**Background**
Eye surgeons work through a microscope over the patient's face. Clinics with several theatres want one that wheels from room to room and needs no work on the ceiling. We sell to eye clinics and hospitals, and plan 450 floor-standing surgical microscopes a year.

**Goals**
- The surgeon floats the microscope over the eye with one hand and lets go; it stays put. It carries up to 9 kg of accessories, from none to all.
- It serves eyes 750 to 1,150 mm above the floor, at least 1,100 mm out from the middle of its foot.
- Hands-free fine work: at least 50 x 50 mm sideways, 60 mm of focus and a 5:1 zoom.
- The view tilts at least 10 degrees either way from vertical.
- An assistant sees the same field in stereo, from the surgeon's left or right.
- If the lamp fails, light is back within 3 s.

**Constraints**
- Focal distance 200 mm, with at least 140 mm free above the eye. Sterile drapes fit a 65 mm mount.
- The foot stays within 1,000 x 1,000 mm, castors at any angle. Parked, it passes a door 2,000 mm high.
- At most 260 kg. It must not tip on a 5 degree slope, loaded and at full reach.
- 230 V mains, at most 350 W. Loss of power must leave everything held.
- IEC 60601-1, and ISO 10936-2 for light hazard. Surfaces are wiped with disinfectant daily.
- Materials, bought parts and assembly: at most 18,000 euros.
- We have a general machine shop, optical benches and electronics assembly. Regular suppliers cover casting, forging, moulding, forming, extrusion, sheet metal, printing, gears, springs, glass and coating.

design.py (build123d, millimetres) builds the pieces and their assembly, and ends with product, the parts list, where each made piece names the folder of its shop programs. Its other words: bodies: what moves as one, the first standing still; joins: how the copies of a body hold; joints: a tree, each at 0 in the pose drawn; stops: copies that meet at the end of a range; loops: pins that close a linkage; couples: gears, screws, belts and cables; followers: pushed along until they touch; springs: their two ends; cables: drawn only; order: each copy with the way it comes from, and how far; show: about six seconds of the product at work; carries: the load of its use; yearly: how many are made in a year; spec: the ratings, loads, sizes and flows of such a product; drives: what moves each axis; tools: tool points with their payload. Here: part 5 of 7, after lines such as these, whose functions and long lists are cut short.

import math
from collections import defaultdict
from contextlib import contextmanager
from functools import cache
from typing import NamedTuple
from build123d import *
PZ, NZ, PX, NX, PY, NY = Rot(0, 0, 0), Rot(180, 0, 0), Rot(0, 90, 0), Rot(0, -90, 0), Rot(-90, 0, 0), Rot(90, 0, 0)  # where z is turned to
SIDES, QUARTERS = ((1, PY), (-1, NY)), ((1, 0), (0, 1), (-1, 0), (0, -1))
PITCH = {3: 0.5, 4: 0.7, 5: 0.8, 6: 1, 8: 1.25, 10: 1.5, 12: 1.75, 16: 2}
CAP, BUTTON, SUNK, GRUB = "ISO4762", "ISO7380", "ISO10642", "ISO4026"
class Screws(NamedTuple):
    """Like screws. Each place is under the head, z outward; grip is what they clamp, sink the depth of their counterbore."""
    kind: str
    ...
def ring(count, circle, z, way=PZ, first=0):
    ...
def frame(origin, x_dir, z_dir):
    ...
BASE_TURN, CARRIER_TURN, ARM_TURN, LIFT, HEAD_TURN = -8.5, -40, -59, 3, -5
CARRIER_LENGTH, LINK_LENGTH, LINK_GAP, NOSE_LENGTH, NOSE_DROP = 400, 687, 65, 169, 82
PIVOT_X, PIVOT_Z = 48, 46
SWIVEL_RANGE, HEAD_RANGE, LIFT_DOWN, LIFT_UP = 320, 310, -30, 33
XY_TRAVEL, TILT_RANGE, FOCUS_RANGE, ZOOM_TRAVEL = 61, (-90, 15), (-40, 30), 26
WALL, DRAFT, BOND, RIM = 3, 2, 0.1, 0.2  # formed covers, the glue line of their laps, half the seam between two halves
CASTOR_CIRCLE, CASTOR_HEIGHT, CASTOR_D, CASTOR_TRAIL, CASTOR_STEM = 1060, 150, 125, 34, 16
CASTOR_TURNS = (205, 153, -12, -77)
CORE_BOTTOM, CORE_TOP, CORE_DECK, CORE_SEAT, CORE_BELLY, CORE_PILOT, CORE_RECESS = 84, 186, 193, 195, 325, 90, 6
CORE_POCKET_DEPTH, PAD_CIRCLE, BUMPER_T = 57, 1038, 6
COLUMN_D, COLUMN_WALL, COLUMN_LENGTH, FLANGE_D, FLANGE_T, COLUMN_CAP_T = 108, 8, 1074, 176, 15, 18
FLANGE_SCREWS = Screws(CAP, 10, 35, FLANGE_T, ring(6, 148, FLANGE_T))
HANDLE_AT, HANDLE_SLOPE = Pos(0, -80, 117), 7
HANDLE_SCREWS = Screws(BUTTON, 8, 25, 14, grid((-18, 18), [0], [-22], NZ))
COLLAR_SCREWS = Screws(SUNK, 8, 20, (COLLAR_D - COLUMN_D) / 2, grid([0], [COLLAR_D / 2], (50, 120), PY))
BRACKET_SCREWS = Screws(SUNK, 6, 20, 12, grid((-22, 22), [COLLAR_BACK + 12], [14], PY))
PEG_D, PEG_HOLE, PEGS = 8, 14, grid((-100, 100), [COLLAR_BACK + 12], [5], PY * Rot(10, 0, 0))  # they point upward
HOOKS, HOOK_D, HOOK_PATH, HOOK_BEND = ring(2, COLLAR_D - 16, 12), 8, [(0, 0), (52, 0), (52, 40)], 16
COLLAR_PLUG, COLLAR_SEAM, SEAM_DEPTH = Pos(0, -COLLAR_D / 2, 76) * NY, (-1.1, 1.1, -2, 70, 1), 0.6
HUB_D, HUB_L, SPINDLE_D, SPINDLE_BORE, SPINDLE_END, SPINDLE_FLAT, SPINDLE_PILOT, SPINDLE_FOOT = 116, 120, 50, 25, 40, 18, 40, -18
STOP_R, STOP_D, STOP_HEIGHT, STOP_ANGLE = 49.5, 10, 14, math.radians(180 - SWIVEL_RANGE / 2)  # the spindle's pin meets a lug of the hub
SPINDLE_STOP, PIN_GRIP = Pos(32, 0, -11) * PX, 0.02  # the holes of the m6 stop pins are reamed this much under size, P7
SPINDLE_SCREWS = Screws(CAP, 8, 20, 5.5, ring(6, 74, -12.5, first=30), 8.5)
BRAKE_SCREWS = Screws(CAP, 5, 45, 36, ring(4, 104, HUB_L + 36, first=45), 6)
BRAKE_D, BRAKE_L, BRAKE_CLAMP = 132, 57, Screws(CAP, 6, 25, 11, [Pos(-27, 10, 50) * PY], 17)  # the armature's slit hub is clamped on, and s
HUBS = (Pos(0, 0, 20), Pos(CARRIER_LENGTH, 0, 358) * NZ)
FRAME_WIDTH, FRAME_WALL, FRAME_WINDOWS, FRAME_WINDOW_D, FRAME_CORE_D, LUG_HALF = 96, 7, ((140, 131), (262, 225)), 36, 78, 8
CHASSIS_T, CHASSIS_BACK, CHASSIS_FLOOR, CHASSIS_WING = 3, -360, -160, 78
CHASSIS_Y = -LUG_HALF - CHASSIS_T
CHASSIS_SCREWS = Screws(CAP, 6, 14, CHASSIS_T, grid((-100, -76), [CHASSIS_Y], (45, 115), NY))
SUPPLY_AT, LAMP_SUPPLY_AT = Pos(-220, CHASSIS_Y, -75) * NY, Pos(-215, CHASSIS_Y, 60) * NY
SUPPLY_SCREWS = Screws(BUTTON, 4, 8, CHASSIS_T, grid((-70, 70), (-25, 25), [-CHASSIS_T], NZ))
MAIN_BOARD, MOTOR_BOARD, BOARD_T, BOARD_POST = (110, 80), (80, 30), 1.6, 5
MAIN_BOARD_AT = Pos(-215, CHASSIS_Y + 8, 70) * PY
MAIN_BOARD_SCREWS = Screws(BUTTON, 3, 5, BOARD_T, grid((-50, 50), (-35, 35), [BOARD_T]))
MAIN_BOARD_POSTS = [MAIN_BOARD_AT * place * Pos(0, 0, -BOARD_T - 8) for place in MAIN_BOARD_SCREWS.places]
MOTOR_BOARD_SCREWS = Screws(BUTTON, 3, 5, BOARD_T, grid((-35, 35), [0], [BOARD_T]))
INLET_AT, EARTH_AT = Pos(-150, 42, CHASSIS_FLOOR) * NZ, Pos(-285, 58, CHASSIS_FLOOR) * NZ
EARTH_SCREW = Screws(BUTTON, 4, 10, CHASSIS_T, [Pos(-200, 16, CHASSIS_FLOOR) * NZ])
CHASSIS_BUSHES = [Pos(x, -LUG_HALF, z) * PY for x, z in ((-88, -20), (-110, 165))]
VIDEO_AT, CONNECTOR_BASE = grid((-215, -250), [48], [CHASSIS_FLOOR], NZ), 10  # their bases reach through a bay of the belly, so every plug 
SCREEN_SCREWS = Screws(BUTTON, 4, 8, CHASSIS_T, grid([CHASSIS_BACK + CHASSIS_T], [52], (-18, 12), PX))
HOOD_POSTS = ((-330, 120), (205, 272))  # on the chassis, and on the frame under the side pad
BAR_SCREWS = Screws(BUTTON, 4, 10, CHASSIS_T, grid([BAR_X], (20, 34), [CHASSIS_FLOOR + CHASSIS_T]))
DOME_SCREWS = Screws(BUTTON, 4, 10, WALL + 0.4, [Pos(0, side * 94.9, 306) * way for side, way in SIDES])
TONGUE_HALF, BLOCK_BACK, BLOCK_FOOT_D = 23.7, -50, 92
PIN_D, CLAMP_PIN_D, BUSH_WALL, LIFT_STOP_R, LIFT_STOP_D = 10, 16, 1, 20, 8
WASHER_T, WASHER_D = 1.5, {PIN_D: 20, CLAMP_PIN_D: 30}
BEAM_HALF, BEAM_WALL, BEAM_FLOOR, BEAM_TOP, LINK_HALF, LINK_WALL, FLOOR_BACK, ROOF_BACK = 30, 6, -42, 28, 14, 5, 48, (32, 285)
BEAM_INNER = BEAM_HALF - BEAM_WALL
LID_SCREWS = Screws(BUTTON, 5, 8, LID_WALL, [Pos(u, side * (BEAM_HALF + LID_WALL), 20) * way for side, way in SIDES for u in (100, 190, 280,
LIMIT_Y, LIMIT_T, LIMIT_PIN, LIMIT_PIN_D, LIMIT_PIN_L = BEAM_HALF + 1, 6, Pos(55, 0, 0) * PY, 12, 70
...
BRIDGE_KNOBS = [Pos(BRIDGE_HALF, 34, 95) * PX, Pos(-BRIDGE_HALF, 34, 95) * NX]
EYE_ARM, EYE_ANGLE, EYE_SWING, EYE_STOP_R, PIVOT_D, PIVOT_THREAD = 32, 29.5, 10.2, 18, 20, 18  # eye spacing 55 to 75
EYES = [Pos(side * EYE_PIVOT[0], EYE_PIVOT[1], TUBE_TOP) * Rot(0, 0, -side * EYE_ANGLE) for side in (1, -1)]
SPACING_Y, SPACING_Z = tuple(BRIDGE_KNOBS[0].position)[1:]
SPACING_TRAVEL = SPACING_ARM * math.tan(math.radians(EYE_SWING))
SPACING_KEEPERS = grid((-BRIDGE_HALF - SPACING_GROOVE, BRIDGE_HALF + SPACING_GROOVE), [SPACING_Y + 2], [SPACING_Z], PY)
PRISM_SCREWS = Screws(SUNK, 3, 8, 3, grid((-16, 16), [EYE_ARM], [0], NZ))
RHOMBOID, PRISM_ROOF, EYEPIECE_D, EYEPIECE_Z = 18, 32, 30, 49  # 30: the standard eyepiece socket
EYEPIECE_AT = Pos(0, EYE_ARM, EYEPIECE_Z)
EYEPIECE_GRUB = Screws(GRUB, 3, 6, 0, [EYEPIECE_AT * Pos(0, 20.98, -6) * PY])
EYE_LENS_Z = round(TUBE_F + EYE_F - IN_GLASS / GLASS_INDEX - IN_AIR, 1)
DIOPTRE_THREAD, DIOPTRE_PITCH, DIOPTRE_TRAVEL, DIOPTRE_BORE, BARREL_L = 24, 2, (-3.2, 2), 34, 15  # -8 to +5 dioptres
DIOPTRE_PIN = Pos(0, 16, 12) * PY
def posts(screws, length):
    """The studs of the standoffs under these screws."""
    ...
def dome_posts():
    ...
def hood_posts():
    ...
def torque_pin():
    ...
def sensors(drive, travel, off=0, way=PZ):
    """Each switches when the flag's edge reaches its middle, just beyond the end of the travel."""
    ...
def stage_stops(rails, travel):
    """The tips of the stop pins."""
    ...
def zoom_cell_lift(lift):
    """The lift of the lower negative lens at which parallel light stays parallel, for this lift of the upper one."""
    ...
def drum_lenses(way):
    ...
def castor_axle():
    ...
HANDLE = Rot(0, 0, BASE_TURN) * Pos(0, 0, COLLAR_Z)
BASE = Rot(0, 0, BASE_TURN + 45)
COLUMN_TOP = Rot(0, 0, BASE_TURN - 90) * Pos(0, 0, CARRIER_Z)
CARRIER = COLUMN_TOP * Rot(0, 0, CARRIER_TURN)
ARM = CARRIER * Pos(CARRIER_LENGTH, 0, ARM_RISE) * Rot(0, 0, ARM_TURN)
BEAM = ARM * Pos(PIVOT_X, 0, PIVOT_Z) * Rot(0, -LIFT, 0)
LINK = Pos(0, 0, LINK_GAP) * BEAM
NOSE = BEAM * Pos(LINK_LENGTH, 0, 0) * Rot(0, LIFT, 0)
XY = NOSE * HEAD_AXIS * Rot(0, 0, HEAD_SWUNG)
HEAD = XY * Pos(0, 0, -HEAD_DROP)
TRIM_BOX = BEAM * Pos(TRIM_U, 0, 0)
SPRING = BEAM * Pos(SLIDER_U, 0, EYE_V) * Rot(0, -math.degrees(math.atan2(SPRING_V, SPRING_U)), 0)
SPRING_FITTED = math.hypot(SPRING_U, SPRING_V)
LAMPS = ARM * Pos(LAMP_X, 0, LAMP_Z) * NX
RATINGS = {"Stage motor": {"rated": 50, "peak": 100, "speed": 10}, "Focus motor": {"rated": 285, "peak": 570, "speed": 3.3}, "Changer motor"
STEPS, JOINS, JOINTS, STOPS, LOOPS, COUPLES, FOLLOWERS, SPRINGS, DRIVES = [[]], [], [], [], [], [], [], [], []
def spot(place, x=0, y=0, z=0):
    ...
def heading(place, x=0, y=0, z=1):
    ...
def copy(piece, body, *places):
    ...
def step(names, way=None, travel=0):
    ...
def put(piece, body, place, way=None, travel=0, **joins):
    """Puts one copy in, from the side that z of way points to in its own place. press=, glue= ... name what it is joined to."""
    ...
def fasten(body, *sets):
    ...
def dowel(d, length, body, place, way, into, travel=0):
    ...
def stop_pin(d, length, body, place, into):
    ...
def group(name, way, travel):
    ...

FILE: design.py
def joint(name, kind, on, moves, place, span=None, **more):
    JOINTS.append({"name": name, "type": kind, "on": on, "moves": moves, "at": spot(place), "axis": heading(place), **({"range": list(span)} if span else {}), **more})


def stops(name, span, *pairs):
    STOPS.extend({"joint": name, "at": at, "between": list(pair)} for at, pair in zip(span, pairs))


def mount_board(piece, body, place, screws):
    for post in posts(screws.at(place), BOARD_POST).places:
        put("Board standoff", body, post, PZ, 8)
    put(piece, body, place, PZ, 20)
    fasten(body, screws.at(place))


def build_stand():
    core = put("Base core", "stand", BASE)
    for k, (seat, turn) in enumerate(zip(ring(4, CASTOR_CIRCLE, CASTOR_HEIGHT), CASTOR_TURNS), 1):
        put("Bumper", "stand", BASE * seat, NZ, 20, glue=core)
        place = BASE * seat * Rot(0, 0, turn)
        axle = place * castor_axle()
        step(copy("Castor stem", "stand", place) + copy("Castor body", f"castor {k}", place) + copy("Castor pedal", f"castor {k}", place)
             + copy("Castor wheels", f"wheels {k}", axle) + copy("Castor tyre", f"wheels {k}", axle, axle * NZ), NZ, 40)
        joint(f"castor {k}", "hinge", "stand", f"castor {k}", place)
        joint(f"wheels {k}", "hinge", f"castor {k}", f"wheels {k}", axle)
    foot, seat = BASE * Pos(0, 0, CORE_SEAT), COLUMN_TOP * HUBS[0]
    with group("column", PZ, 30):
        plate = put("Column flange", "stand", foot)
        tube = put("Column", "stand", foot * Pos(0, 0, FLANGE_T) * Rot(0, 0, -45), PZ, 20, weld=plate)  # MAG, all round
        put("Column cap", "stand", seat * Pos(0, 0, SPINDLE_FOOT), PZ, 20, weld=tube)
    fasten("stand", FLANGE_SCREWS.at(foot))
    pads = [put("Shell pad", "stand", BASE * place, PZ, 20, glue=core) for place in ring(4, PAD_CIRCLE, CORE_TOP)]
    shell = put("Base shell", "stand", BASE, PZ, 1250)
    JOINS.extend([shell, pad, "glue"] for pad in pads)
    with group("handle", PZ, 560):
        with group("loop", None, 0):
            bar = put("Handle boss", "stand", HANDLE * HANDLE_AT * PX)
            put("Handle loop", "stand", HANDLE * HANDLE_AT * Rot(HANDLE_SLOPE, 0, 0), PZ, 40, weld=bar)  # TIG butt welds
        collar = put("Handle collar", "stand", HANDLE, NZ, 80)
        fasten("stand", HANDLE_SCREWS.at(HANDLE * HANDLE_AT))
    fasten("stand", COLLAR_SCREWS.at(HANDLE))
    put("Cover plug", "stand", HANDLE * COLLAR_PLUG, PZ, 10, press=collar)
    for hook in HOOKS:
        put("Cable hook", "stand", HANDLE * hook * NY, PX, 15)
    with group("panel bracket", HANDLE * PY, 20):
        put("Panel bracket", "stand", HANDLE)
        pegs = [put("Panel peg", "stand", HANDLE * peg, PZ, 15) for peg in PEGS]
    fasten("stand", BRACKET_SCREWS.at(HANDLE))
    panel = put("Foot panel", "stand", HANDLE, PEGS[0], 36)
    JOINS.extend([panel, peg, "rests"] for peg in pegs)


def spindle(body, place):
    with group(body + " spindle", place, 100):
        shaft = put("Swivel spindle", body, place)
        pin = stop_pin(STOP_D, 24, body, place * SPINDLE_STOP, shaft)
    fasten(body, SPINDLE_SCREWS.at(place))
    put("Taper bearing cone", body, place, PZ, 185, press=shaft)
    return shaft, pin


def close_swivel(body, place, hub, shaft):
    put("Taper bearing cone", body, place * Pos(0, 0, HUB_L) * NZ, NZ, 85, press=shaft)
    put("Slotted nut", body, place * Pos(0, 0, HUB_L), PZ, 65)
    brake = step(copy("Swivel brake armature", body, place * Pos(0, 0, HUB_L)) + copy("Swivel brake magnet", "carrier", hub * Pos(0, 0, HUB_L)), hub, 65)
    fasten("carrier", BRAKE_SCREWS.at(hub))
    fasten(body, BRAKE_CLAMP.at(place * Pos(0, 0, HUB_L)))
    JOINS.append([brake[0], shaft, "clamp"])
    return brake


def build_swivels():
    seats, hubs = (COLUMN_TOP * HUBS[0], CARRIER * HUBS[1] * Rot(0, 0, -ARM_TURN)), [CARRIER * hub for hub in HUBS]
    shaft, pin = spindle("stand", seats[0])
    with group("carrier frame", PZ, 205):
        casting = put("Carrier frame", "carrier", CARRIER)
        for post in dome_posts().places:
            put("Dome standoff", "carrier", CARRIER * post, PZ, 8)
        for post in hood_posts():
            put("Front hood standoff", "carrier", CARRIER * post.places[0], PZ, 8)
        for hub in hubs:
            for end in (PZ, Pos(0, 0, HUB_L) * NZ):
                put("Taper bearing cup", "carrier", hub * end, NZ, 45, press=casting)
    span = [end * SWIVEL_RANGE / 2 - CARRIER_TURN for end in (-1, 1)]
    joint("carrier swivel", "hinge", "stand", "carrier", CARRIER * Pos(0, 0, 80), span, holds_by=close_swivel("stand", seats[0], hubs[0], shaft))
    stops("carrier swivel", span, (casting, pin), (casting, pin))
    with group("pivot block", PZ, 235):
        put("Pivot block", "arm", ARM)
        put("Dome", "carrier", CARRIER * Pos(CARRIER_LENGTH, 0, 0), NZ, 30)
        shaft, pin = spindle("arm", seats[1])
    fasten("carrier", DOME_SCREWS.at(CARRIER * Pos(CARRIER_LENGTH, 0, 0)))
    span = [end * SWIVEL_RANGE / 2 - ARM_TURN for end in (-1, 1)]
    joint("arm swivel", "hinge", "carrier", "arm", ARM * Pos(0, 0, -100), span, holds_by=close_swivel("arm", seats[1], hubs[1], shaft))
    stops("arm swivel", span, (pin, casting), (pin, casting))


def bevel_gearbox(body, place, shaft, knob):
    case, out, into = copy("Bevel gearbox case", body, place) + copy("Bevel gearbox output", shaft, place * PX) + copy("Bevel gearbox input", knob, place * PY)
    COUPLES.append({"follows": knob, "drive": shaft, "ratio": -1, "between": [into, out], "unit": True})
    joint(shaft, "hinge", body, shaft, place * PX * Pos(0, 0, 13))
    return [case, out, into]


def hand_wheel(knob, body, axis, seat):
    put(knob, body, axis * Pos(0, 0, seat), PZ, 20)
    fasten(body, Screws(GRUB, 4, 8, 0, [axis * Pos(GEAR_FLAT + 8, 0, seat + 7) * PX], 28))


def bushes(body, place, into, rear="Pivot bush"):
    for piece, u in ((rear, 0), ("Pivot bush", LINK_LENGTH)):
        for side, way in SIDES:
            put(piece, body, place * Pos(u, side * BEAM_INNER, 0) * way, PZ, 10, press=into)


def thrust_washers(body, place, lower="Thrust washer"):
    for piece, z in ((lower, 0), ("Thrust washer", LINK_GAP)):
        for side, way in SIDES:
            put(piece, body, place * Pos(0, side * (BEAM_INNER - WASHER_T), z) * way, PZ, 10)


def build_spring():
    """The eyes are screwed on with thread locker; the second squeezes the coil by 14."""
    ends = SPRING, SPRING * Pos(SPRING_FITTED, 0, 0) * Rot(0, 0, 180)
    step(copy("Gas spring tube", "spring tube", SPRING) + copy("Gas spring rod", "spring rod", SPRING * Pos(SPRING_FITTED, 0, 0)))
    coil = put("Balance coil", None, SPRING * PX * Pos(0, 0, EYE_L + COIL_FLANGE), PZ, SPRING_LENGTH)
    for body, end in zip(("spring tube", "spring rod"), ends):
        put("Coil seat", body, end * PX * Pos(0, 0, EYE_L), NZ, 20)
        put("Gas spring eye", body, end, NX, 15)
    SPRINGS.append({"copy": coil, "from": ["spring tube", spot(ends[0], EYE_L + COIL_FLANGE)], "to": ["spring rod", spot(ends[1], EYE_L + COIL_FLANGE)]})


def pivot_pin(body, place):
    put("Pivot pin", body, place * PY, NZ, 75)
    put("Circlip 10", body, place * PY * Pos(0, 0, BEAM_HALF + 0.35), PZ, 8)


def build_lower_limit(pivot, stop):
    """It is locked at its lowest setting."""
    lowest, fixed, teeth = pivot * Rot(0, -LIFT_DOWN, 0), pivot * Rot(0, -TORQUE_ANGLE, 0), Pos(0, LOCK_Y - LOCK_T, 0)
    stop_pin(TORQUE_PIN_D, 60, "arm", ARM * torque_pin() * Pos(0, 0, -8), "Pivot block-1")
    arm = put("Limit arm", "limit arm", lowest, PY, 55)
    discs = step(copy("Inner locking disc", "limit arm", lowest * teeth * NY) + copy("Outer locking disc", "arm", fixed * teeth * PY), pivot * PY, 55)
    JOINS.append([discs[0], arm, "glue"])
    put("Lock plate", "arm", fixed, PY, 40, glue=discs[1])
    put("Clamp sleeve", "arm", pivot * PY, PZ, 40)
    span = (0, LIFT_UP - LIFT_DOWN)
    joint("lower limit", "hinge", "arm", "limit arm", pivot * Pos(0, LIMIT_Y + LIMIT_T / 2, 0) * NY, span, after={"lift": LIFT_UP - LIFT}, holds_by=discs)
    stops("lower limit", span, (arm, stop), (arm, stop))


def build_lift_brake():
    """Gives a blade and a lining, which hold the lift."""
    caliper, hanger = BEAM * Pos(CALIPER_U, 0, 0), LINK * Pos(CALIPER_U, 0, 0)
    with group("caliper", BEAM, 80):
        magnet = put("Brake magnet", "beam", caliper)
        put("Brake coil", "beam", caliper * MAGNET_AT * Pos(0, 0, -MAGNET_COIL[2]), PZ, 15, glue=magnet)
        put("Disc springs", "beam", caliper * MAGNET_AT * Pos(0, 0, AIR_GAP - STACK_L), PZ, 15)
        for post in BRAKE_POSTS:
            put("Brake post", "beam", caliper * post, PZ, 10)
        put("Brake armature", "beam", caliper, PY, 30)
        linings = [put("Brake lining", "beam", caliper * Pos(0, y, 0), PY, 20) for y in LININGS]
        put("Brake anvil", "beam", caliper, PY, 10)
        fasten("beam", ANVIL_SCREWS.at(caliper))
    fasten("beam", CALIPER_SCREWS.at(caliper))
    with group("blades", BEAM, 80):  # they go in with the coil switched on
        put("Blade holder", "link", hanger)
        for y in LININGS[1:]:
            blade = put("Brake blade", "link", hanger * Pos(0, y - BLADE_T, 0), PY, 10)
            for bolt in BLADE_BOLTS.places if y < LININGS[-1] else ():
                put("Washer M6", "link", hanger * bolt * Pos(0, 0, y - LININGS[-1]), PZ, 10)
        fasten("link", BLADE_BOLTS.at(hanger))
    return [blade, linings[-1]]


def build_parallelogram():
    pivot = ARM * Pos(PIVOT_X, 0, PIVOT_Z)
    thrust_washers("arm", pivot, "Large thrust washer")
    with group("beam", ARM * PX, 80):
        beam = put("Main beam", "beam", BEAM)
        bushes("beam", BEAM, beam, "Large pivot bush")
        with group("balance gear", BEAM, 80):
            put("Thrust block", "beam", TRIM_BOX)
            step(bevel_gearbox("beam", TRIM_BOX, "balance screw", "balance knob"), BEAM, 50)
            with group("balance screw", BEAM * PX, 30):
                screw, nut = step(copy("Balance screw", "balance screw", TRIM_BOX * PX) + copy("Ball nut", "slider", BEAM * Pos(SLIDER_U + SLIDER_BACK, 0, 0) * PX))
                put("Thrust ball bearing", "balance screw", TRIM_BOX * PX * Pos(0, 0, TRIM_BEARING[0]), NZ, 35)
                with group("slider", BEAM * PX, 120):
                    slider = put("Spring slider", "slider", BEAM * Pos(SLIDER_U, 0, 0))
                    for end, way in ((SLIDER_BACK, PX), (SLIDER_FRONT, NX)):
                        put("Guide bush", "slider", BEAM * Pos(SLIDER_U + end, 0, GUIDE_V) * way * Pos(0, 0, 1), NZ, 20, press=slider)
                fasten("slider", BALL_NUT_GRUB.at(BEAM * Pos(SLIDER_U, 0, 0)))
                guide = put("Guide rod", "beam", TRIM_BOX * Pos(0, 0, GUIDE_V) * PX, NZ, 190)
            end = put("End block", "beam", TRIM_BOX, PX, 15)
            with group("spring", BEAM, 60):
                build_spring()
            dowel(PIN_D, 35, "slider", SPRING * Pos(0, -17.5, 0) * PY, PZ, slider, 50)
        fasten("beam", THRUST_SCREWS.at(TRIM_BOX), END_SCREWS.at(TRIM_BOX), TRIM_BOX_SCREWS.at(TRIM_BOX))
        backstop = step(copy("Backstop shaft", "balance knob", TRIM_BOX * PY) + copy("Backstop case", "beam", TRIM_BOX * PY), TRIM_BOX * PY, 30)
        fasten("beam", BACKSTOP_SCREWS.at(TRIM_BOX * PY))
        stop_pin(LIMIT_PIN_D, LIMIT_PIN_L, "beam", BEAM * LIMIT_PIN * Pos(0, 0, LIMIT_PIN_Y), beam)
        brake = build_lift_brake()
    put("Clamp pin", "arm", pivot * PY, NZ, 120)
    fasten("arm", CLAMP_PIN_GRUB.at(ARM))
    stop = stop_pin(LIFT_STOP_D, LIMIT_PIN_L, "arm", pivot * Pos(-LIFT_STOP_R, LIMIT_PIN_Y, 0) * PY, "Pivot block-1")
    build_lower_limit(pivot, stop)
    with group("nose", NOSE * PX, 80):
        nose, axis = put("Nose", "nose", NOSE), NOSE * HEAD_AXIS
        for z, way in zip(HEAD_BUSH_Z, (NZ, PZ)):
            put("Head bush", "nose", axis * Pos(0, 0, z), way, 50, press=nose)
        step(copy("Head brake armature", "xy unit", XY) + copy("Head brake magnet", "nose", axis), NZ, 40)
        fasten("nose", HEAD_BRAKE_SCREWS.at(axis))
    dowel(PIN_D, 45, "nose", NOSE * SPRING_PIN * Pos(0, -22.5, 0) * PY, PZ, nose, 60)
    pivot_pin("nose", NOSE)
    with group("link", BEAM, 80):
        bushes("link", LINK, put("Parallel link", "link", LINK))
    pivot_pin("arm", LINK)
    pivot_pin("nose", NOSE * Pos(0, 0, LINK_GAP))
    fasten("link", BLADE_SCREWS.at(LINK * Pos(CALIPER_U, 0, 0)))
    put("Beam lid", "beam", BEAM, PZ, 90)
    fasten("beam", LID_SCREWS.at(BEAM))
    span = (LIFT_DOWN - LIFT, LIFT_UP - LIFT)
    joint("lift", "hinge", "arm", "beam", BEAM * NY, span, after={"slider": 0}, holds_by=brake)
    stops("lift", span, (beam, stop), (beam, stop))
    joint("link", "hinge", "arm", "link", LINK * NY)
    joint("nose", "hinge", "beam", "nose", NOSE * NY)
    travel = [u - SLIDER_U for u in SLIDER_ENDS]
    joint("balance knob", "hinge", "beam", "balance knob", TRIM_BOX * PY * Pos(0, 0, 13), holds_by=backstop)
    stops("slider", travel, (slider, guide), (slider, end))
    joint("slider", "slide", "beam", "slider", BEAM * Pos(SLIDER_U, 0, GUIDE_V) * PX, travel, after={"lift": 0}, holds_by=backstop)
    COUPLES.insert(0, {"follows": "balance screw", "drive": "slider", "ratio": -360 / TRIM_LEAD, "between": [screw, nut], "unit": True})
    joint("spring eye", "hinge", "slider", "spring tube", SPRING * NY)
    joint("spring rod", "slide", "spring tube", "spring rod", SPRING * Pos(GAS_TUBE_L, 0, 0) * PX, (SPRING_LENGTH - SPRING_STROKE - SPRING_FITTED, SPRING_LENGTH - SPRING_FITTED))
    LOOPS.extend({"between": [body, "nose"], "at": spot(NOSE * pin), "axis": heading(NOSE * NY)} for body, pin in (("link", Pos(0, 0, LINK_GAP)), ("spring rod", SPRING_PIN)))


def build_lamp_module():
    ends = [stop_pin(CHANGER_STOP_D, 24, "arm", ARM * post, "Pivot block-1") for post in CHANGER_POSTS]
    with group("lamp tray", ARM * NX, 30):
        put("Small grommet", "arm", ARM * TRAY_BUSH, PZ, 10, press=put("Lamp tray", "arm", ARM))
        put("Lamp fan", "arm", ARM * FAN_AT, PZ, 20)
        put("Thermal cut-out", "arm", ARM * CUTOUT_AT, PZ, 20)
        put("Lamp relay", "arm", ARM * RELAY_AT, PZ, 20)
        put("Lamp current sensor", "arm", ARM * CURRENT_SENSOR_AT, PZ, 20)
        fasten("arm", FAN_SCREWS.at(ARM * FAN_AT))
        for screws in (CUTOUT_SCREWS.at(ARM * CUTOUT_AT, ARM * CURRENT_SENSOR_AT), RELAY_SCREWS.at(ARM * RELAY_AT)):
            fasten("arm", screws)
            for place in screws.places:
                put("Nut M3", "arm", place * NZ * Pos(0, 0, screws.grip), PZ, 20)
    fasten("arm", LAMP_TRAY_SCREWS.at(ARM))
    with group("guide socket", ARM * NX, 40):
        place = ARM * Pos(BLOCK_BACK - 4, 0, LAMP_Z + LAMP_R) * PX
        put("Guide socket", "arm", place)
        put("Ultraviolet filter", "arm", place, PZ, 40)
    motor = step(copy("Changer motor", "arm", LAMPS * Pos(0, 0, -2)) + copy("Changer motor shaft", "lamps", LAMPS * Pos(0, 0, -2) * Rot(0, 0, 90)), LAMPS, 40)
    fasten("arm", CHANGER_GRUB.at(ARM, ARM * Pos(0, 0, LAMP_R)))
    put("Guide ferrule", "arm", place * Pos(0, 0, FILTER_T + 0.1), PZ, FERRULE_L + 1)
    fasten("arm", SOCKET_GRUB.at(place))
    with group("lamp carrier", LAMPS, 25):
        pin = stop_pin(CHANGER_STOP_D, 24, "lamps", LAMPS * CHANGER_PIN, put("Lamp carrier", "lamps", LAMPS))
    for place in ring(2, 2 * LAMP_R, LAMP_SEAT):
        put("Lamp holder", "lamps", LAMPS * place, PZ, 10, press=put("Halogen lamp", "lamps", LAMPS * place, PZ, 15))
    put("Lamp spring", "lamps", LAMPS, PZ, 50)
    fasten("lamps", LAMP_GRUB._replace(sink=20).at(LAMPS), LAMP_SCREWS.at(LAMPS))
    joint("lamp changer", "hinge", "arm", "lamps", LAMPS, (0, 180))
    stops("lamp changer", (0, 180), *[(pin, post) for post in ends])
    DRIVES.append({"joint": "lamp changer", "by": motor, **RATINGS["Changer motor"]})


def rails(fixed, moving, places):
    for place in places:
        _, carriage = step(copy("Profile rail", fixed, place[0]) + copy("Rail carriage", moving, place[1]), place[0], 20)
        for hole in RAIL_SCREWS.places:
            fasten(fixed, RAIL_SCREWS._replace(places=[place[0] * hole]))
            STEPS[-1][-1]["aside"] = {carriage: [12 * v for v in heading(place[0], -hole.position.X, 0, 0)]}


def stage_pins(name, body, places, span, length, plate, pads, sense=1):
    pins = [stop_pin(STAGE_STOP_D, length, body, tip * Pos(0, 0, -length), plate) for tip in stage_stops(places, span[1] - span[0])]
    stops(name, (span[0] - STOP_BEYOND, span[1] + STOP_BEYOND), *[(pads, pin) for pin in pins[:2][::sense]])


def drive(name, fixed, moving, place, span, off, middle=0, way=PZ, screw="Stage screw", kind="Stage motor"):
    """Gearmotor, lead screw M6 x 1 and greased nut, which locks itself and takes 0.7 N mm for each newton."""
    rotor = name + " screw"
    for sensor in sensors(place, span[1] - span[0], middle, way):
        put("Limit sensor", fixed, sensor, PX, 10)
        fasten(fixed, SENSOR_SCREW.at(sensor))
    with group(name + " drive", place * PX, 30):
        put("Drive bracket", fixed, place)
        step(copy("Screw bearing outer ring", fixed, place * Pos(0, 0, BEARING_Z)) + copy("Screw bearing inner ring", rotor, place * Pos(0, 0, BEARING_Z)), place, 10)
        put("Bearing retainer", fixed, place, PZ, 10)
        fasten(fixed, RETAINER_SCREWS.at(place))
        spindle = put(screw, rotor, place, NZ, 125)
        put("Thin nut M6", rotor, place * Pos(0, 0, BEARING_Z + 5), PZ, 95)
        nut = put("Lead nut", moving, place * Pos(0, 0, off), PZ, 70)
        put("Sensor flag", moving, place * Pos(0, 0, off), NX, 10, glue=nut)
        motor = step(copy(kind, fixed, place * Pos(0, 0, MOTOR_FACE)) + copy(kind + " shaft", rotor, place * Pos(0, 0, MOTOR_FACE)), place * NZ, 30)
        fasten(fixed, MOTOR_GRUB.at(place))
        fasten(rotor, SHAFT_GRUB._replace(sink=6).at(place))
    fasten(fixed, DRIVE_SCREWS.at(place))
    sense = -1 if heading(place)[2] < -0.5 else 1
    joint(name, "slide", fixed, moving, place * Pos(0, 0, off) * (NZ if sense < 0 else PZ), (span[0] - STOP_BEYOND, span[1] + STOP_BEYOND))
    joint(rotor, "hinge", fixed, rotor, place * Pos(0, 0, BEARING_Z + 2.5))
    COUPLES.append({"follows": rotor, "drive": name, "ratio": -360 * sense / PITCH[SCREW_D], "between": [spindle, nut]})
    DRIVES.append({"joint": name, "by": motor, **RATINGS[kind]})

def build_xy_unit():
    span = (-XY_TRAVEL / 2, XY_TRAVEL / 2)
    put("Large grommet", "xy unit", XY * Pos(0, 0, X_FACE) * NZ, PZ, 10, press=put("XY top plate", "xy unit", XY))
    with group("head shaft", PZ, 20):
        shaft = put("Head shaft", "xy unit", XY)
        stop_pin(5, 12, "xy unit", XY * HEAD_STOP, shaft)
        put("Head key", "xy unit", XY * HEAD_KEY, PZ, 8)
    fasten("xy unit", SHAFT_SCREWS.at(XY))
    rails("xy unit", "x stage", [(XY * rail,) * 2 for rail in X_RAILS])
    stage_pins("x", "xy unit", [XY * rail for rail in X_RAILS], span, XY_STOP_L, "XY top plate-1", "XY middle plate-1")
    drive("x", "xy unit", "x stage", XY * X_DRIVE, span, XY_NUT, XY_NUT)
    mount_board("Motor board", "xy unit", XY * XY_BOARD_AT, MOTOR_BOARD_SCREWS)
    with group("xy middle plate", NZ, 30):
        put("Stage grommet", "x stage", XY * XY_WINDOW * Pos(0, 0, Y_FACE) * NZ, PZ, 10, press=put("XY middle plate", "x stage", XY))
    fasten("x stage", CARRIAGE_SCREWS.at(*[XY * rail for rail in X_RAILS]), NUT_SCREWS.at(XY * X_DRIVE * Pos(0, 0, XY_NUT)))
    rails("x stage", "hanger", [(XY * rail,) * 2 for rail in Y_RAILS])
    stage_pins("y", "x stage", [XY * rail for rail in Y_RAILS], span, XY_STOP_L, "XY middle plate-1", "XY bottom plate-1")
    drive("y", "x stage", "hanger", XY * Y_DRIVE, span, XY_NUT, XY_NUT, NZ)
    for post in posts(FLOOR_SCREWS.at(XY), FLOOR_POST).places:
        put("Floor standoff", "xy unit", post, PZ, 70)
    put("XY floor", "xy unit", XY, NZ, 20)
    fasten("xy unit", FLOOR_SCREWS.at(XY))
    with group("hanger", NZ, 40):
        put("Hose collar", "hanger", HEAD * CRANK_HOSE, PZ, 10, press=put("Cranked carrier", "hanger", HEAD))
        put("Trunnion bush", "hanger", HEAD * TILT_AXIS * Pos(0, 0, CRANK_INNER + 0.5), PZ, 40, press="Cranked carrier-1")
        put("Neck", "hanger", XY, PZ, 20)
        with group("xy bottom plate", PZ, 20):
            put("Neck grommet", "hanger", XY * Pos(0, 0, NECK_TOP) * NZ, PZ, 10, press=put("XY bottom plate", "hanger", XY))
        fasten("hanger", NECK_SCREWS.at(XY))
    fasten("hanger", CARRIAGE_SCREWS.at(*[XY * rail for rail in Y_RAILS]), NUT_SCREWS.at(XY * Y_DRIVE * Pos(0, 0, XY_NUT)))
    with group("xy cover", PZ, 170):
        put("XY cover", "xy unit", XY)
        put("Reset button", "xy unit", XY * RESET_AT, PZ, 15)
        put("Button nut", "xy unit", XY * RESET_AT * Pos(0, 0, -WALL - 2.15), NZ, 10)
    fasten("xy unit", XY_COVER_SCREWS.at(XY))
    for half in (XY, XY * Rot(0, 0, 180)):
        put("XY dish", "hanger", half, PY, 110)
        fasten("hanger", DISH_SCREWS.at(half))


def zoom_lenses(piece, body, k, cell, lift=0):
    for channel in CHANNELS:
        put(piece, body, HEAD * channel * Pos(0, 0, ZOOM_LENSES[k] + lift), PZ, 10, glue=cell)


def detent(body, place, notched, on="scope"):
    """A sprung ball that drops into the notches of that body. Gives the two copies that hold it."""
    ball, _ = step(copy("Plunger ball", body + " detent", place) + copy("Ball plunger", on, place), place * NZ, 12)
    joint(body + " detent", "slide", on, body + " detent", place, (-1, 0))
    FOLLOWERS.append({"joint": body + " detent", "between": [ball, notched], "toward": 1})
    return [ball, notched]


def build_illuminator():
    with group("illuminator", NZ, 35):  # one coaxial beam for red reflex and surrounding field
        cell = put("Illuminator", "scope", HEAD)
        put("Collector lens", "scope", HEAD * LIGHT_AXIS * Pos(0, 0, COLLECTOR_Y), PZ, 55, glue=cell)
        put("Relay lens", "scope", HEAD * LIGHT_AXIS * Pos(0, 0, RELAY_Y), PZ, 20, glue=cell)
        with group("filter slide", PZ, 30):
            slide = put("Filter slide", "filter slide", HEAD)
            for piece, window in zip(("Blue barrier filter", "Retina shield"), SLIDE_WINDOWS[1:]):
                put(piece, "filter slide", HEAD * window, PZ, 10, glue=slide)
        catch = detent("filter slide", HEAD * SLIDE_DETENT, slide)
    put("Guide ferrule", "scope", HEAD * LIGHT_AXIS * Pos(0, 0, COLLECTOR_Y - 1 - FERRULE_L), NZ, 15)
    fasten("scope", ILLUMINATOR_SCREWS.at(HEAD), ILLUMINATOR_GRUB.at(HEAD))
    span = (0, 2 * SLIDE_STEP)
    joint("filter slide", "slide", "scope", "filter slide", HEAD * SLIDE_KNOB_AT, span, holds_by=catch)
    stops("filter slide", span, (slide, cell), (slide, cell))


def build_zoom(plate):
    axis, rods = HEAD * ZOOM_AXIS, [HEAD * rod for rod in ZOOM_RODS]
    for rod in rods:
        dowel(5, 90, "scope", rod, PZ, plate)
    for piece, body, k, lift, end in (("Zoom cell", "zoom cell", 1, zoom_cell_lift(0), Pos(0, 0, BODY_FLOOR + ZOOM_REACH)), ("Zoom carriage", "zoom", 3, 0, Pos(0, 0, TOP_BRIDGE[0] - ZOOM_REACH) * NZ)):
        with group(body, PZ, 90):
            holder = put(piece, body, HEAD * Pos(0, 0, lift))
            zoom_lenses("Moving zoom lens", body, k, holder, lift)
            for rod in rods:
                put("Zoom sleeve", body, rod * Pos(0, 0, lift - LOWER_TOP) * end, PZ, 10, press=holder)
        joint(body, "slide", "scope", body, rods[0] * Pos(0, 0, ZOOM_LENSES[k] - LOWER_TOP), (-ZOOM_REACH - lift, ZOOM_REACH))
    follower = dowel(3, 20, "zoom cell", HEAD * Pos(0, 0, zoom_cell_lift(0)) * ZOOM_FOLLOWER, PZ, "Zoom cell-1")
    FOLLOWERS.append({"joint": "zoom cell", "between": [follower, "Zoom crank-1"], "pushed": True})
    zoom_spacers(BODY_FLOOR)
    with group("middle bridge", HEAD * PY, 55):
        zoom_lenses("Middle zoom lens", "scope", 2, put("Middle bridge", "scope", HEAD))
    zoom_spacers(MIDDLE_BRIDGE[1])
    with group("zoom bridge", PZ, 30):
        top = put("Zoom bridge", "scope", HEAD)
        zoom_lenses("Outer zoom lens", "scope", 4, top)
        for piece, x in (("Splitter cube", STEREO_BASE / 2), ("Corner prism", RISE_X)):
            put(piece, "scope", HEAD * Pos(x, OPTIC_Y, TOP_BRIDGE[1]), PZ, 10, glue=top)
        motor = step(copy("Zoom motor", "scope", axis * Pos(0, 0, ZOOM_MOTOR)) + copy("Zoom motor shaft", "zoom crank", axis * Pos(0, 0, ZOOM_MOTOR)), axis * NZ, 30)
        fasten("scope", ZOOM_MOTOR_GRUB.at(axis))
    fasten("scope", ZOOM_SCREWS.at(HEAD))
    pin = axis * Pos(0, ZOOM_CRANK, ZOOM_ARM[0] - 4)
    with group("zoom crank", axis, 15):
        dowel(3, 8, "zoom crank", pin, NZ, put("Zoom crank", "zoom crank", axis))
    fasten("zoom crank", ZOOM_CRANK_GRUB.at(axis))
    joint("zoom crank", "hinge", "scope", "zoom crank", axis * Pos(0, 0, ZOOM_MOTOR - 3), (-ZOOM_SWING, ZOOM_SWING))
    LOOPS.append({"between": ["zoom", "zoom crank"], "type": "slot", "at": spot(pin, z=2), "axis": heading(axis), "along": heading(HEAD * PY)})
    DRIVES.append({"joint": "zoom crank", "by": motor, **RATINGS["Changer motor"]})


def zoom_spacers(z):
    for screw in ZOOM_SCREWS.places:
        put("Zoom spacer", "scope", HEAD * screw * Pos(0, 0, z - TOP_BRIDGE[1]), PZ, 10)


def build_optics():
    plate = put("Optics plate", "scope", HEAD)
    zoom_lenses("Outer zoom lens", "scope", 0, plate)
    with group("splitter", NZ, 30):
        holder = put("Splitter holder", "scope", HEAD)
        put("Light trap", "scope", HEAD * TRAP_AT, NZ, 10, glue=holder)
        put("Beam splitter", "scope", HEAD * SPLITTER_AT, NZ, 10, glue=holder)
    fasten("scope", HOLDER_SCREWS.at(HEAD))
    for place in PICK_OFFS:
        glass = put("Tube prism", "scope", HEAD * place * NY, PY, 10, glue=plate)
        put("Assistant relay lens", "scope", HEAD * place * PX * Pos(0, 0, PRISM / 2), PZ, 5, glue=glass)
    build_zoom(plate)
    with group("zoom wall", HEAD * NY, 30):
        wall, rise = put("Zoom wall", "scope", HEAD), HEAD * Pos(RISE_X, RISE_Y, TOP_BRIDGE[1])
        mount_board("Motor board", "scope", HEAD * HEAD_BOARD_AT, MOTOR_BOARD_SCREWS)
        put("Video lens", "scope", rise * Pos(0, 0, PRISM), PZ, 10, glue=put("Corner prism", "scope", rise, PY, 10, glue=wall))
    fasten("scope", ZOOM_WALL_SCREWS.at(HEAD))


def small_knob(body, seat, piece="Small knob"):
    knob = put(piece, body, seat, PZ, KNOB_BORE_L + 2)
    fasten(body, KNOB_GRUB.at(seat))
    return knob


def potentiometer(name, place, mouth):
    step(copy("Potentiometer", "scope", HEAD * place) + copy("Potentiometer shaft", name, HEAD * place))
    STEPS[-1][-1]["path"] = [[-17 * v for v in heading(HEAD * place)], [55 * v for v in heading(HEAD * mouth)]]
    joint(name, "hinge", "scope", name, HEAD * place * Pos(0, 0, POT_BUSH_L / 2))
    return name, HEAD * place * Pos(0, 0, POT_KNOB_Z)


def build_fine_focus():
    axis = HEAD * PLATE_KNOB_AT
    pin = axis * Pos(0, ECCENTRIC, -FOOT_T - 3.7)
    with group("eccentric", PZ, 20):
        dowel(3, 8, "fine focus", pin, NZ, put("Focus eccentric", "fine focus", axis))
    small_knob("fine focus", axis * Pos(0, 0, 1))
    with group("relay slide", PZ, 20):  # it runs in damping grease
        slide = put("Relay slide", "relay slide", HEAD)
        for seat in RELAY_SEATS:
            put("Assistant relay lens", "relay slide", HEAD * seat, PZ, 15, glue=slide)
    joint("fine focus", "hinge", "assistant", "fine focus", axis * Pos(0, 0, -2))
    joint("relay slide", "slide", "assistant", "relay slide", HEAD * Pos(sum(RELAY_SLIDE) / 2, 0, ASSISTANT_Z) * PX, (-ECCENTRIC - OVERTRAVEL, ECCENTRIC + OVERTRAVEL))
    LOOPS.append({"between": ["relay slide", "fine focus"], "type": "slot", "at": spot(pin, z=2), "axis": heading(axis), "along": heading(HEAD * PY)})


def build_changer():
    axis, shaft = HEAD * DRUM_AT, HEAD * ASSISTANT_SHAFT * PY * Rot(0, 0, 90)
    with group("changer drum", NZ, 65):
        drum = put("Changer drum", "changer drum", axis)
        gear = put("Changer gear", "changer drum", axis * Rot(0, 0, CHANGER_RISE) * Pos(0, 0, -CHANGER_WIDTH / 2), PZ, 30, press=drum)
        for piece, way in (("Drum lens", PX), ("Negative drum lens", NX)):
            for place in drum_lenses(way):
                put(piece, "changer drum", axis * place, PZ, 10, glue=drum)
    for way in (PZ, NZ):
        dowel(6, 14, "changer drum", axis * way * Pos(0, 0, DRUM_HALF - 5), PZ, drum)
    pinion = put("Changer pinion", "changer knobs", shaft)
    STEPS[-1][-1]["path"] = [[5 * v for v in heading(shaft * NZ)], [32 * v for v in heading(HEAD, 27, 0, 17)], [0, 0, 50]]
    put("Changer shaft", "changer knobs", shaft, PZ, 70)
    fasten("changer knobs", PINION_GRUB.at(shaft))
    for way in (PZ, NZ):
        small_knob("changer knobs", shaft * way * Pos(0, 0, BULGE_HALF + 0.2))
    catch = detent("changer drum", axis * Pos(0, -DETENT_R, DRUM_HALF + 0.2) * NZ, drum, "assistant")
    joint("changer drum", "hinge", "assistant", "changer drum", axis, holds_by=catch)
    joint("changer knobs", "hinge", "assistant", "changer knobs", shaft)
    COUPLES.append({"follows": "changer knobs", "drive": "changer drum", "ratio": -CHANGER_TEETH[0] / CHANGER_TEETH[1], "between": [pinion, gear]})


def build_assistant():
    with group("assistant", NZ, 130):
        foot = put("Assistant foot", "assistant", HEAD)
        build_fine_focus()
        for piece, (y, x, under) in zip(("Offset prism", "Assistant prism"), ASSISTANT_CHANNELS):
            put(piece, "assistant", HEAD * frame((x, y, ASSISTANT_Z), (0, 0, -1), (-1, 0, 0)), NX, 20, glue=foot)
            put("Pentaprism", "assistant", HEAD * Pos(ASSISTANT_X, under, BODY_FLOOR + PRISM) * Rot(0, 180, 0), NZ, 10, glue=foot)
        with group("changer", PZ, 50):
            housing = put("Assistant housing", "assistant", HEAD)
            build_changer()
            step(copy("Assistant chin", "assistant", HEAD), HEAD * CHIN_AT, 10)
            fasten("assistant", CHIN_SCREWS.at(HEAD))
        fasten("assistant", ASSISTANT_SCREWS.at(HEAD))
    put("Swing hub", "scope", HEAD * SWING_AXIS, NZ, 40)
    fasten("scope", HUB_SCREWS.at(HEAD * SWING_AXIS))
    clamp = put("Swing clamp screw", "assistant", HEAD * SWING_CLAMP * Pos(0, 0, SWING_CLAMP_L), PZ, 50)
    joint("assistant swing", "hinge", "scope", "assistant", HEAD * SWING_AXIS * Pos(0, 0, FOOT_Z + 2) * NZ, (0, SWING), holds_by=[clamp, "Optics plate-1"])
    stops("assistant swing", (0, SWING), *[(housing, "Microscope body-1")] * 2)


def build_slit_lamp():
    housing, axis = put("Slit housing", "scope", HEAD), HEAD * SLIT_AT
    with group("slit barrel", axis, 35):
        barrel = put("Slit barrel", "scope", axis, glue=housing)
        put("Slit lens", "scope", axis * Pos(0, 0, SLIT_LENS[1]), PZ, 10, glue=barrel)
        put("Slit condenser", "scope", axis * Pos(0, 0, SLIT_CONDENSER[1]) * NZ, PZ, 10, glue=barrel)
        put("Slit LED", "scope", axis * Pos(0, 0, -SLIT_L), NZ, 10, glue=barrel)
    foil = put("Slit foil", "slit slide", axis)
    STEPS[-1][-1]["path"] = [[15 * v for v in heading(HEAD * PX)], [0, 0, 40]]
    with group("slit rod", axis * SLIT_ROD, 90):
        put("Slit rod", "slit slide", axis * SLIT_ROD, glue=foil)
        seal = put("Slit O-ring", "slit slide", axis * SLIT_ROD * Pos(0, 0, SLIT_BEARING), PZ, 20)
    fasten("scope", SLIT_GRUB.at(axis))
    knobs = [small_knob("slit slide", axis * SLIT_ROD * way * Pos(0, 0, VIEWER[0] + SLIT_PITCH)) for way in (PZ, NZ)]
    joint("slit slide", "slide", "scope", "slit slide", axis * SLIT_ROD, (-SLIT_PITCH, SLIT_PITCH), holds_by=[seal, housing])
    stops("slit slide", (-SLIT_PITCH, SLIT_PITCH), *[(knob, housing) for knob in knobs])


def build_microscope():
    body = put("Microscope body", "scope", HEAD)
    put("Long grommet", "scope", HEAD * BODY_BUSH, PZ, 15, press=body)
    put("Camera grommet", "scope", HEAD * CAMERA_BUSH, PZ, 10, press=body)
    small_knob(*potentiometer("lamp brightness", BODY_KNOB_AT, NZ))
    for port in PORTS:
        put("Port window", "scope", HEAD * port, PZ, 10, glue=body)
    put("Camera", "scope", HEAD * CAMERA_AT, PZ, 20)
    put("Camera cap", "scope", HEAD, PZ, 40)
    fasten("scope", CAMERA_SCREWS.at(HEAD * CAMERA_AT), CAP_SCREWS.at(HEAD))
    put("Offset prism", "scope", HEAD * frame((RISE_X, RISE_Y, BODY_TOP - 4 - PRISM), (CAMERA_Y - RISE_Y, RISE_X, 0), (0, 0, 1)), NZ, 170, glue=body)
    rails("scope", "cradle", [(HEAD * rail, HEAD * rail * Pos(FOCUS_OFF, 0, 0)) for rail in FOCUS_RAILS])
    stage_pins("focus", "scope", [HEAD * rail for rail in FOCUS_RAILS], FOCUS_RANGE, FOCUS_STOP_L, body, "Focus bracket-1", -1)
    drive("focus", "scope", "cradle", HEAD * FOCUS_DRIVE, FOCUS_RANGE, FOCUS_NUT, FOCUS_NUT + FOCUS_OFF, screw="Lead screw", kind="Focus motor")
    JOINTS[-2].update(on="cradle", moves="scope")  # here the nut stands, and the motor rides
    COUPLES[-1]["ratio"] *= -1
    put("Focus bracket", "cradle", HEAD, NY, 30)
    fasten("cradle", CARRIAGE_SCREWS.at(*[HEAD * rail * Pos(FOCUS_OFF, 0, 0) for rail in FOCUS_RAILS]), NUT_SCREWS.at(HEAD * FOCUS_DRIVE * Pos(0, 0, FOCUS_NUT)))
    put("Trunnion", "cradle", HEAD * TILT_AXIS, NY, 20)
    fasten("cradle", TRUNNION_SCREWS.at(HEAD))
    put("Parallel key", "cradle", HEAD * TILT_AXIS * Pos(0, 3.5, 90) * PY, PZ, 6)
    with group("optics", NZ, 160):
        build_optics()
    fasten("scope", BODY_SCREWS.at(HEAD))
    with group("focus cover", HEAD * NY, 90):
        put("Hose collar", "scope", HEAD * BODY_HOSE, PZ, 10, press=put("Focus cover", "scope", HEAD))
        small_knob(*potentiometer("camera gain", BACK_KNOB_AT, PY), "Lever knob")
        for place in BACK_SOCKETS:
            put("Socket", "scope", HEAD * place, PZ, 12)
            put("Socket nut", "scope", HEAD * place * Pos(0, 0, -5), NZ, 10)
        put("Lamp plug", "scope", HEAD * BACK_SOCKETS[0], PZ, 12, press="Socket-1")
    fasten("scope", BACK_SCREWS.at(HEAD))
    build_assistant()
    build_illuminator()
    with group("lower housing", NZ, 50):
        housing, axis = put("Lower housing", "scope", HEAD), HEAD * Pos(0, OPTIC_Y, LOWER_BOTTOM)
        put("Objective mount", "scope", axis, PZ, 45, glue=housing)
        small_knob(*potentiometer("slit brightness", LOWER_KNOB_AT, PZ), "Lever knob")
        put("LED driver", "scope", HEAD * LED_DRIVER_AT, PZ, 40, glue=housing)
        with group("slit", NZ, 20):
            build_slit_lamp()
        fasten("scope", VIEWER_SCREWS.at(HEAD), *[screws.at(HEAD) for screws in BLANKING_SCREWS])
    fasten("scope", LOWER_SCREWS.at(HEAD))
    put("Filter knob", "filter slide", HEAD * SLIDE_KNOB_AT * Pos(0, 0, 55), PZ, 40)
    put("Zoom knob", "zoom crank", HEAD * ZOOM_AXIS, PZ, 15)
    fasten("zoom crank", ZOOM_KNOB_SCREW.at(HEAD * ZOOM_AXIS))
    with group("objective", NZ, 20):
        put("Objective lens", "scope", axis * Pos(0, 0, -10), PZ, 20, glue=put("Objective cell", "scope", axis))


def build_tilt_gear():
    axis, box = HEAD * TILT_AXIS, HEAD * TILT_BOX
    with group("worm wheel", axis, 40):
        wheel = put("Worm wheel", "cradle", axis * Pos(0, 0, WORM_X))
        pin = stop_pin(TILT_STOP_D, 20, "cradle", axis * Pos(TILT_STOP_R, 0, WORM_X + WHEEL_WIDTH / 2 - 20), wheel)
    with group("worm", HEAD * PX, 40):
        worm = put("Worm", "worm", box * PX)
        step(bevel_gearbox("hanger", box, "worm", "tilt knob"), box * NX, 15)
        put("Worm block", "hanger", box, PX, 15)
    STEPS[-1][-1] = {"put": ["@worm"], "path": [[0, 0, 3.5], [40 * v for v in heading(HEAD * PX)]]}
    fasten("hanger", TILT_BOX_SCREWS.at(box), WORM_BLOCK_SCREWS.at(box))
    put("Tilt shaft", "tilt knob", box * PY, PZ, 20)
    with group("gear lid", HEAD * PX, 30):
        put("Lid bush", "hanger", axis * Pos(0, 0, CRANK_RIGHT), PZ, 10, press=put("Gear lid", "hanger", HEAD))
    fasten("hanger", GEAR_LID_SCREWS.at(HEAD))
    with group("microscope", HEAD * NX, 60):
        build_microscope()
    put("End washer", "cradle", axis, PZ, 6)
    fasten("cradle", END_WASHER_SCREW.at(axis), WHEEL_SCREW._replace(sink=40).at(axis))
    fasten("hanger", WHEEL_SCREW_PLUG.at(axis))
    hand_wheel("Tilt knob", "tilt knob", box * PY, 24)
    put("Handgrip", "hanger", HEAD * GRIP_AT, PZ, 10)
    put("Release button", "hanger", HEAD * GRIP_AT * Pos(0, 0, GRIP_L), PZ, 15)
    put("Neck lid", "hanger", HEAD, NX, 20)
    fasten("hanger", NECK_LID_SCREWS.at(HEAD))
    joint("tilt knob", "hinge", "hanger", "tilt knob", box * PY * Pos(0, 0, 13))
    stops("tilt", TILT_RANGE, *[(pin, "Cranked carrier-1")] * 2)
    joint("tilt", "hinge", "hanger", "cradle", axis * Pos(0, 0, WORM_X), TILT_RANGE, holds_by=[wheel, worm])
    COUPLES.insert(0, {"follows": "worm", "drive": "tilt", "ratio": WHEEL_TEETH, "between": [worm, wheel]})


def tube_half(piece, base, seat, side):
    shell, flip = put(piece, base, seat), Rot(0, 90 - 90 * side, 0)
    corner = seat * Pos(LOWER_HINGE) * Pos(side * STEREO_BASE / 2, 0, 0)
    put("Roof prism", base, corner * Pos(0, -LOWER_HINGE.Y, 0), flip * NX, 25, glue=shell)
    with group(shell + " lens", corner * flip * NX, 25):
        glass = put("Tube prism", base, corner * flip, glue=shell)
        put("Tube lens", base, corner * NY * Pos(0, 0, PRISM / 2), PZ, 10, glue=glass)
    return shell


def build_eye(body, upper, place, carrier, piece):
    pin = dowel(3, 8, upper, place * Pos(0, EYE_STOP_R, -5.5), PZ, carrier)
    plate = put(piece, body, place, PZ, 60)
    washer = put("Wave washer", upper, place * Pos(0, 0, 3), PZ, 60)
    put("Prism pivot", upper, place, PZ, 60)
    with group(body, PZ, 60):
        put("Rhomboid prism", body, place * Pos(0, 0, PRISM_ROOF - RHOMBOID), NZ, 40, glue=put("Prism housing", body, place))
    fasten(body, PRISM_SCREWS.at(place))
    socket, cell = place * EYEPIECE_AT, body + " dioptre"
    with group(body + "piece", PZ, 20):
        barrel = put("Eyepiece", body, socket)
        with group(cell, PZ, 30):
            holder = put("Dioptre ring", cell, socket)
            cord = put("Friction ring", cell, socket, NZ, 20)
            put("Eye lens", cell, socket * Pos(0, 0, EYE_LENS_Z), PZ, 25, glue=holder)
            put("Eyecup", cell, socket, PZ, 10, press=holder)
        stop = dowel(2, 6, body, socket * DIOPTRE_PIN, PZ, barrel)
    fasten(body, EYEPIECE_GRUB.at(place))
    joint(body, "hinge", upper, body, place, (-EYE_SWING, EYE_SWING), holds_by=[washer, plate])
    stops(body, (-EYE_SWING, EYE_SWING), (plate, pin), (plate, pin))
    turns = [360 * end / DIOPTRE_PITCH for end in DIOPTRE_TRAVEL]
    joint(cell, "screw", body, cell, socket, turns, pitch=DIOPTRE_PITCH, holds_by=[cord, barrel])
    stops(cell, turns, (holder, barrel), (holder, stop))


def hinge_pin(body, place, into):
    """The wave washer presses its link plate onto the knuckle with 150 N, whatever the knuckle's width. The four hold 2.2 N m at a friction of 0.15; the eyepieces' weight asks for 1.4 at most."""
    return put("Hinge spring", body, place * Pos(0, 0, LINK_PLATE[1] - HINGE_PRESS), PZ, 10), put("Hinge gear", body, place, PZ, 15, press=into)


def build_hinge(name, base, seat, shells):
    link, upper = name + " tube tilt", name + " eye carrier"
    right, left = seat * HINGE_LINK, seat * HINGE_LINK * Rot(0, 0, 180)
    low, high = [[seat * Pos(centre) * way * Rot(0, 0, turn) for way in (PX, NX)] for centre, turn in ((LOWER_HINGE, 0), (UPPER_HINGE, 180 / HINGE_TEETH))]
    face = Pos(0, 0, KNUCKLE_HALF)
    pin = dowel(3, 8, base, seat * HINGE_STOP, PZ, shells[0])
    put("Hinge washer", base, low[0] * face, PZ, 10)
    plate = put("Link plate", link, right, PX, 10)
    spring, sun = hinge_pin(base, low[0], shells[0])
    with group(upper, seat * PY, 40):
        carrier = put("Eye carrier", upper, seat)
        for side in (1, -1):
            put("Tube prism", upper, seat * Pos(UPPER_HINGE) * Rot(0, 0, 90 - 90 * side) * Pos(EYE_PIVOT[0], 0, 0) * PY, PZ if side > 0 else NZ, 30, glue=carrier)
        put("Prism cover", upper, seat * CARRIER_FRONT, PZ, 10, glue=carrier)
        for place in high:
            put("Hinge washer", upper, place * face, PZ, 10)
    _, planet = hinge_pin(upper, high[0], carrier)
    ties = [dowel(LINK_PIN_D, LINK_PIN_L, link, right * place * Pos(0, 0, -LINK_PIN_L / 2), NZ, plate) for place in LINK_PINS]
    put("Link shroud", link, right, NX, 70, glue=ties[0])
    put("Hinge washer", base, low[1] * face, PZ, 10)
    plates = plate, put("Floating link plate", link, left, PX, 10)
    hinge_pin(base, low[1], shells[1])
    hinge_pin(upper, high[1], carrier)
    for place, cheek in zip((right, left), plates):
        with group(cheek + " cover", place * PX, 10):  # shifted until the two images agree, and cemented
            put("Porro prism", link, place, NX, 25, glue=put("Link cover", link, place, glue=cheek))
    span = (0, TUBE_TILT / 2)
    joint(link, "hinge", base, link, low[1], span, holds_by=[spring, plate])
    stops(link, span, (plate, pin), (plate, pin))
    joint(upper, "hinge", link, upper, high[1])
    COUPLES.append({"follows": upper, "drive": link, "ratio": 1, "between": [planet, sun], "planet": True})
    return upper, carrier


def build_bridge(seat, upper, eyes):
    with group(upper + " bridge", seat, 50):
        bridge = put("Tube bridge", upper, seat)
        for eye, side, end, keeper in zip(eyes, (1, -1), BRIDGE_KNOBS, SPACING_KEEPERS[::-1]):
            slide, rotor, middle = eye + " nut", eye + " screw", seat * Pos(side * EYE_PIVOT[0], SPACING_Y, SPACING_Z)
            pin = middle * Pos(0, 0, TUBE_TOP + 0.3 - SPACING_Z)
            with group(slide, seat * NZ, 40):
                nut = put("Spacing nut", slide, middle)
                dowel(3, 8, slide, pin, NZ, nut)
            screw = put("Spacing screw", rotor, seat * end, PZ, 40)
            dowel(3, 18, upper, seat * keeper, PZ, bridge)
            small_knob(rotor, seat * end * Pos(0, 0, 0.5))
            joint(slide, "slide", upper, slide, seat * end * Pos(0, 0, EYE_PIVOT[0] - BRIDGE_HALF), (-SPACING_TRAVEL - OVERTRAVEL, SPACING_TRAVEL + OVERTRAVEL))
            joint(rotor, "hinge", upper, rotor, seat * end * Pos(0, 0, -1))
            COUPLES.append({"follows": rotor, "drive": slide, "ratio": -360 / PITCH[SCREW_D], "between": [screw, nut]})
            LOOPS.append({"between": [eye, slide], "type": "slot", "at": spot(pin, z=1.5), "axis": heading(seat), "along": heading(seat * PY)})
    fasten(upper, BRIDGE_SCREWS.at(seat))

def build_tube(name, base, seat, housing, screw):
    dowel(3, 8, base, seat * SEAT_PIN, PZ, housing)
    with group(name + " tube", None, 0):
        shells = [tube_half("Right tube shell", base, seat, 1)]
        for place in SHELL_DOWELS:
            dowel(3, 8, base, seat * place * Pos(0, 0, -4), NZ, shells[0])
        with group(name + " left half", seat * NX, 20):
            shells.append(tube_half("Left tube shell", base, seat, -1))
        put("Dovetail ring", base, seat, NZ, 20)
        fasten(base, SHELL_SCREW.at(seat), RING_SCREWS.at(seat))
        upper, carrier = build_hinge(name, base, seat, shells)
        for place, shell in zip(TUBE_KNOBS, shells):
            put("Port knob", base, seat * place, PZ, 8, press=shell)
        eyes = f"{name} right eye", f"{name} left eye"
        for body, eye, piece in zip(eyes, EYES, ("Prism plate", "Left prism plate")):
            build_eye(body, upper, seat * eye, carrier, piece)
        build_bridge(seat, upper, eyes)
    STEPS[-1][-1]["path"] = [[SEAT_SHIFT * v for v in heading(seat * PY)], [0, 0, 12]]
    put(screw, base, seat * SEAT_SCREW_AT, PZ, 30)


def build_head():
    axis = NOSE * HEAD_AXIS
    with group("head", NZ, 120):
        build_xy_unit()
        build_tilt_gear()
    put("Thrust needle bearing", "xy unit", XY * Pos(0, 0, THRUST_Z), PZ, 20)
    put("Retaining ring", "xy unit", XY * Pos(0, 0, THRUST_Z + THRUST_T), PZ, 20)
    fasten("nose", SAFETY_SCREW.at(axis))
    put("Drag pad", "nose", axis * DRAG_AT * Pos(0, 0, SHAFT_D / 2), PZ, 35)
    put("Drag knob", "nose", axis * DRAG_AT * Pos(0, 0, SHAFT_D / 2 + 45), PZ, 40)
    span = (-HEAD_RANGE / 2, HEAD_RANGE / 2)
    joint("head swivel", "hinge", "nose", "xy unit", XY * Pos(0, 0, 70), span, holds_by=["Head brake armature-1", "Head brake magnet-1"])
    stops("head swivel", span, *[("Stop pin 5x12-1", "Nose-1")] * 2)
    for name, base, seat, housing, screw in zip(("surgeon", "assistant"), ("scope", "assistant"), TUBES, ("Microscope body-1", "Assistant housing-1"), SEAT_SCREWS):
        build_tube(name, base, HEAD * seat, housing, screw)


def build_electronics():
    with group("chassis", CARRIER * NY, 120):
        chassis = put("Chassis", "carrier", CARRIER)
        put("Belly bar", "carrier", CARRIER, NZ, 10)
        fasten("carrier", BAR_SCREWS.at(CARRIER))
        for post in MAIN_BOARD_POSTS:
            put("Clinch standoff", "carrier", CARRIER * post, NZ, 12, press=chassis)
        for piece, place in (("Power supply", SUPPLY_AT), ("Lamp supply", LAMP_SUPPLY_AT)):
            put(piece, "carrier", CARRIER * place, PZ, 20)
            fasten("carrier", SUPPLY_SCREWS.at(CARRIER * place))
        put("Touch panel", "carrier", CARRIER, NX, 20)
        fasten("carrier", SCREEN_SCREWS.at(CARRIER))
        put("Main board", "carrier", CARRIER * MAIN_BOARD_AT, PZ, 20)
        fasten("carrier", MAIN_BOARD_SCREWS.at(CARRIER * MAIN_BOARD_AT))
        put("Mains inlet", "carrier", CARRIER * INLET_AT, PZ, 35, snap=chassis)
        put("Earth pin", "carrier", CARRIER * EARTH_AT, PZ, 15)
        put("Thin nut M6", "carrier", CARRIER * EARTH_AT * Pos(0, 0, -CHASSIS_T - 3), NZ, 10)
        fasten("carrier", EARTH_SCREW.at(CARRIER))
        for piece, z in (("Earth lock washer", 0), ("Earth lug", 0.5), ("Earth nut", 1.3)):
            put(piece, "carrier", CARRIER * EARTH_SCREW.places[0] * NZ * Pos(0, 0, CHASSIS_T + z), PZ, 12)
        for place in CHASSIS_BUSHES:
            put("Large grommet", "carrier", CARRIER * place, PZ, 10, press=chassis)
        for place in VIDEO_AT:
            put("Video socket", "carrier", CARRIER * place, PZ, 12)
            put("Socket nut", "carrier", CARRIER * place * Pos(0, 0, -CHASSIS_T - 2), NZ, 10)
        x, z = HOOD_POSTS[0]
        put("Short hood standoff", "carrier", CARRIER * Pos(x, CHASSIS_Y, z) * NY, PZ, 10)
        put("Long hood standoff", "carrier", CARRIER * Pos(x, -LUG_HALF, z) * PY, PZ, 15)
    fasten("carrier", CHASSIS_SCREWS.at(CARRIER))
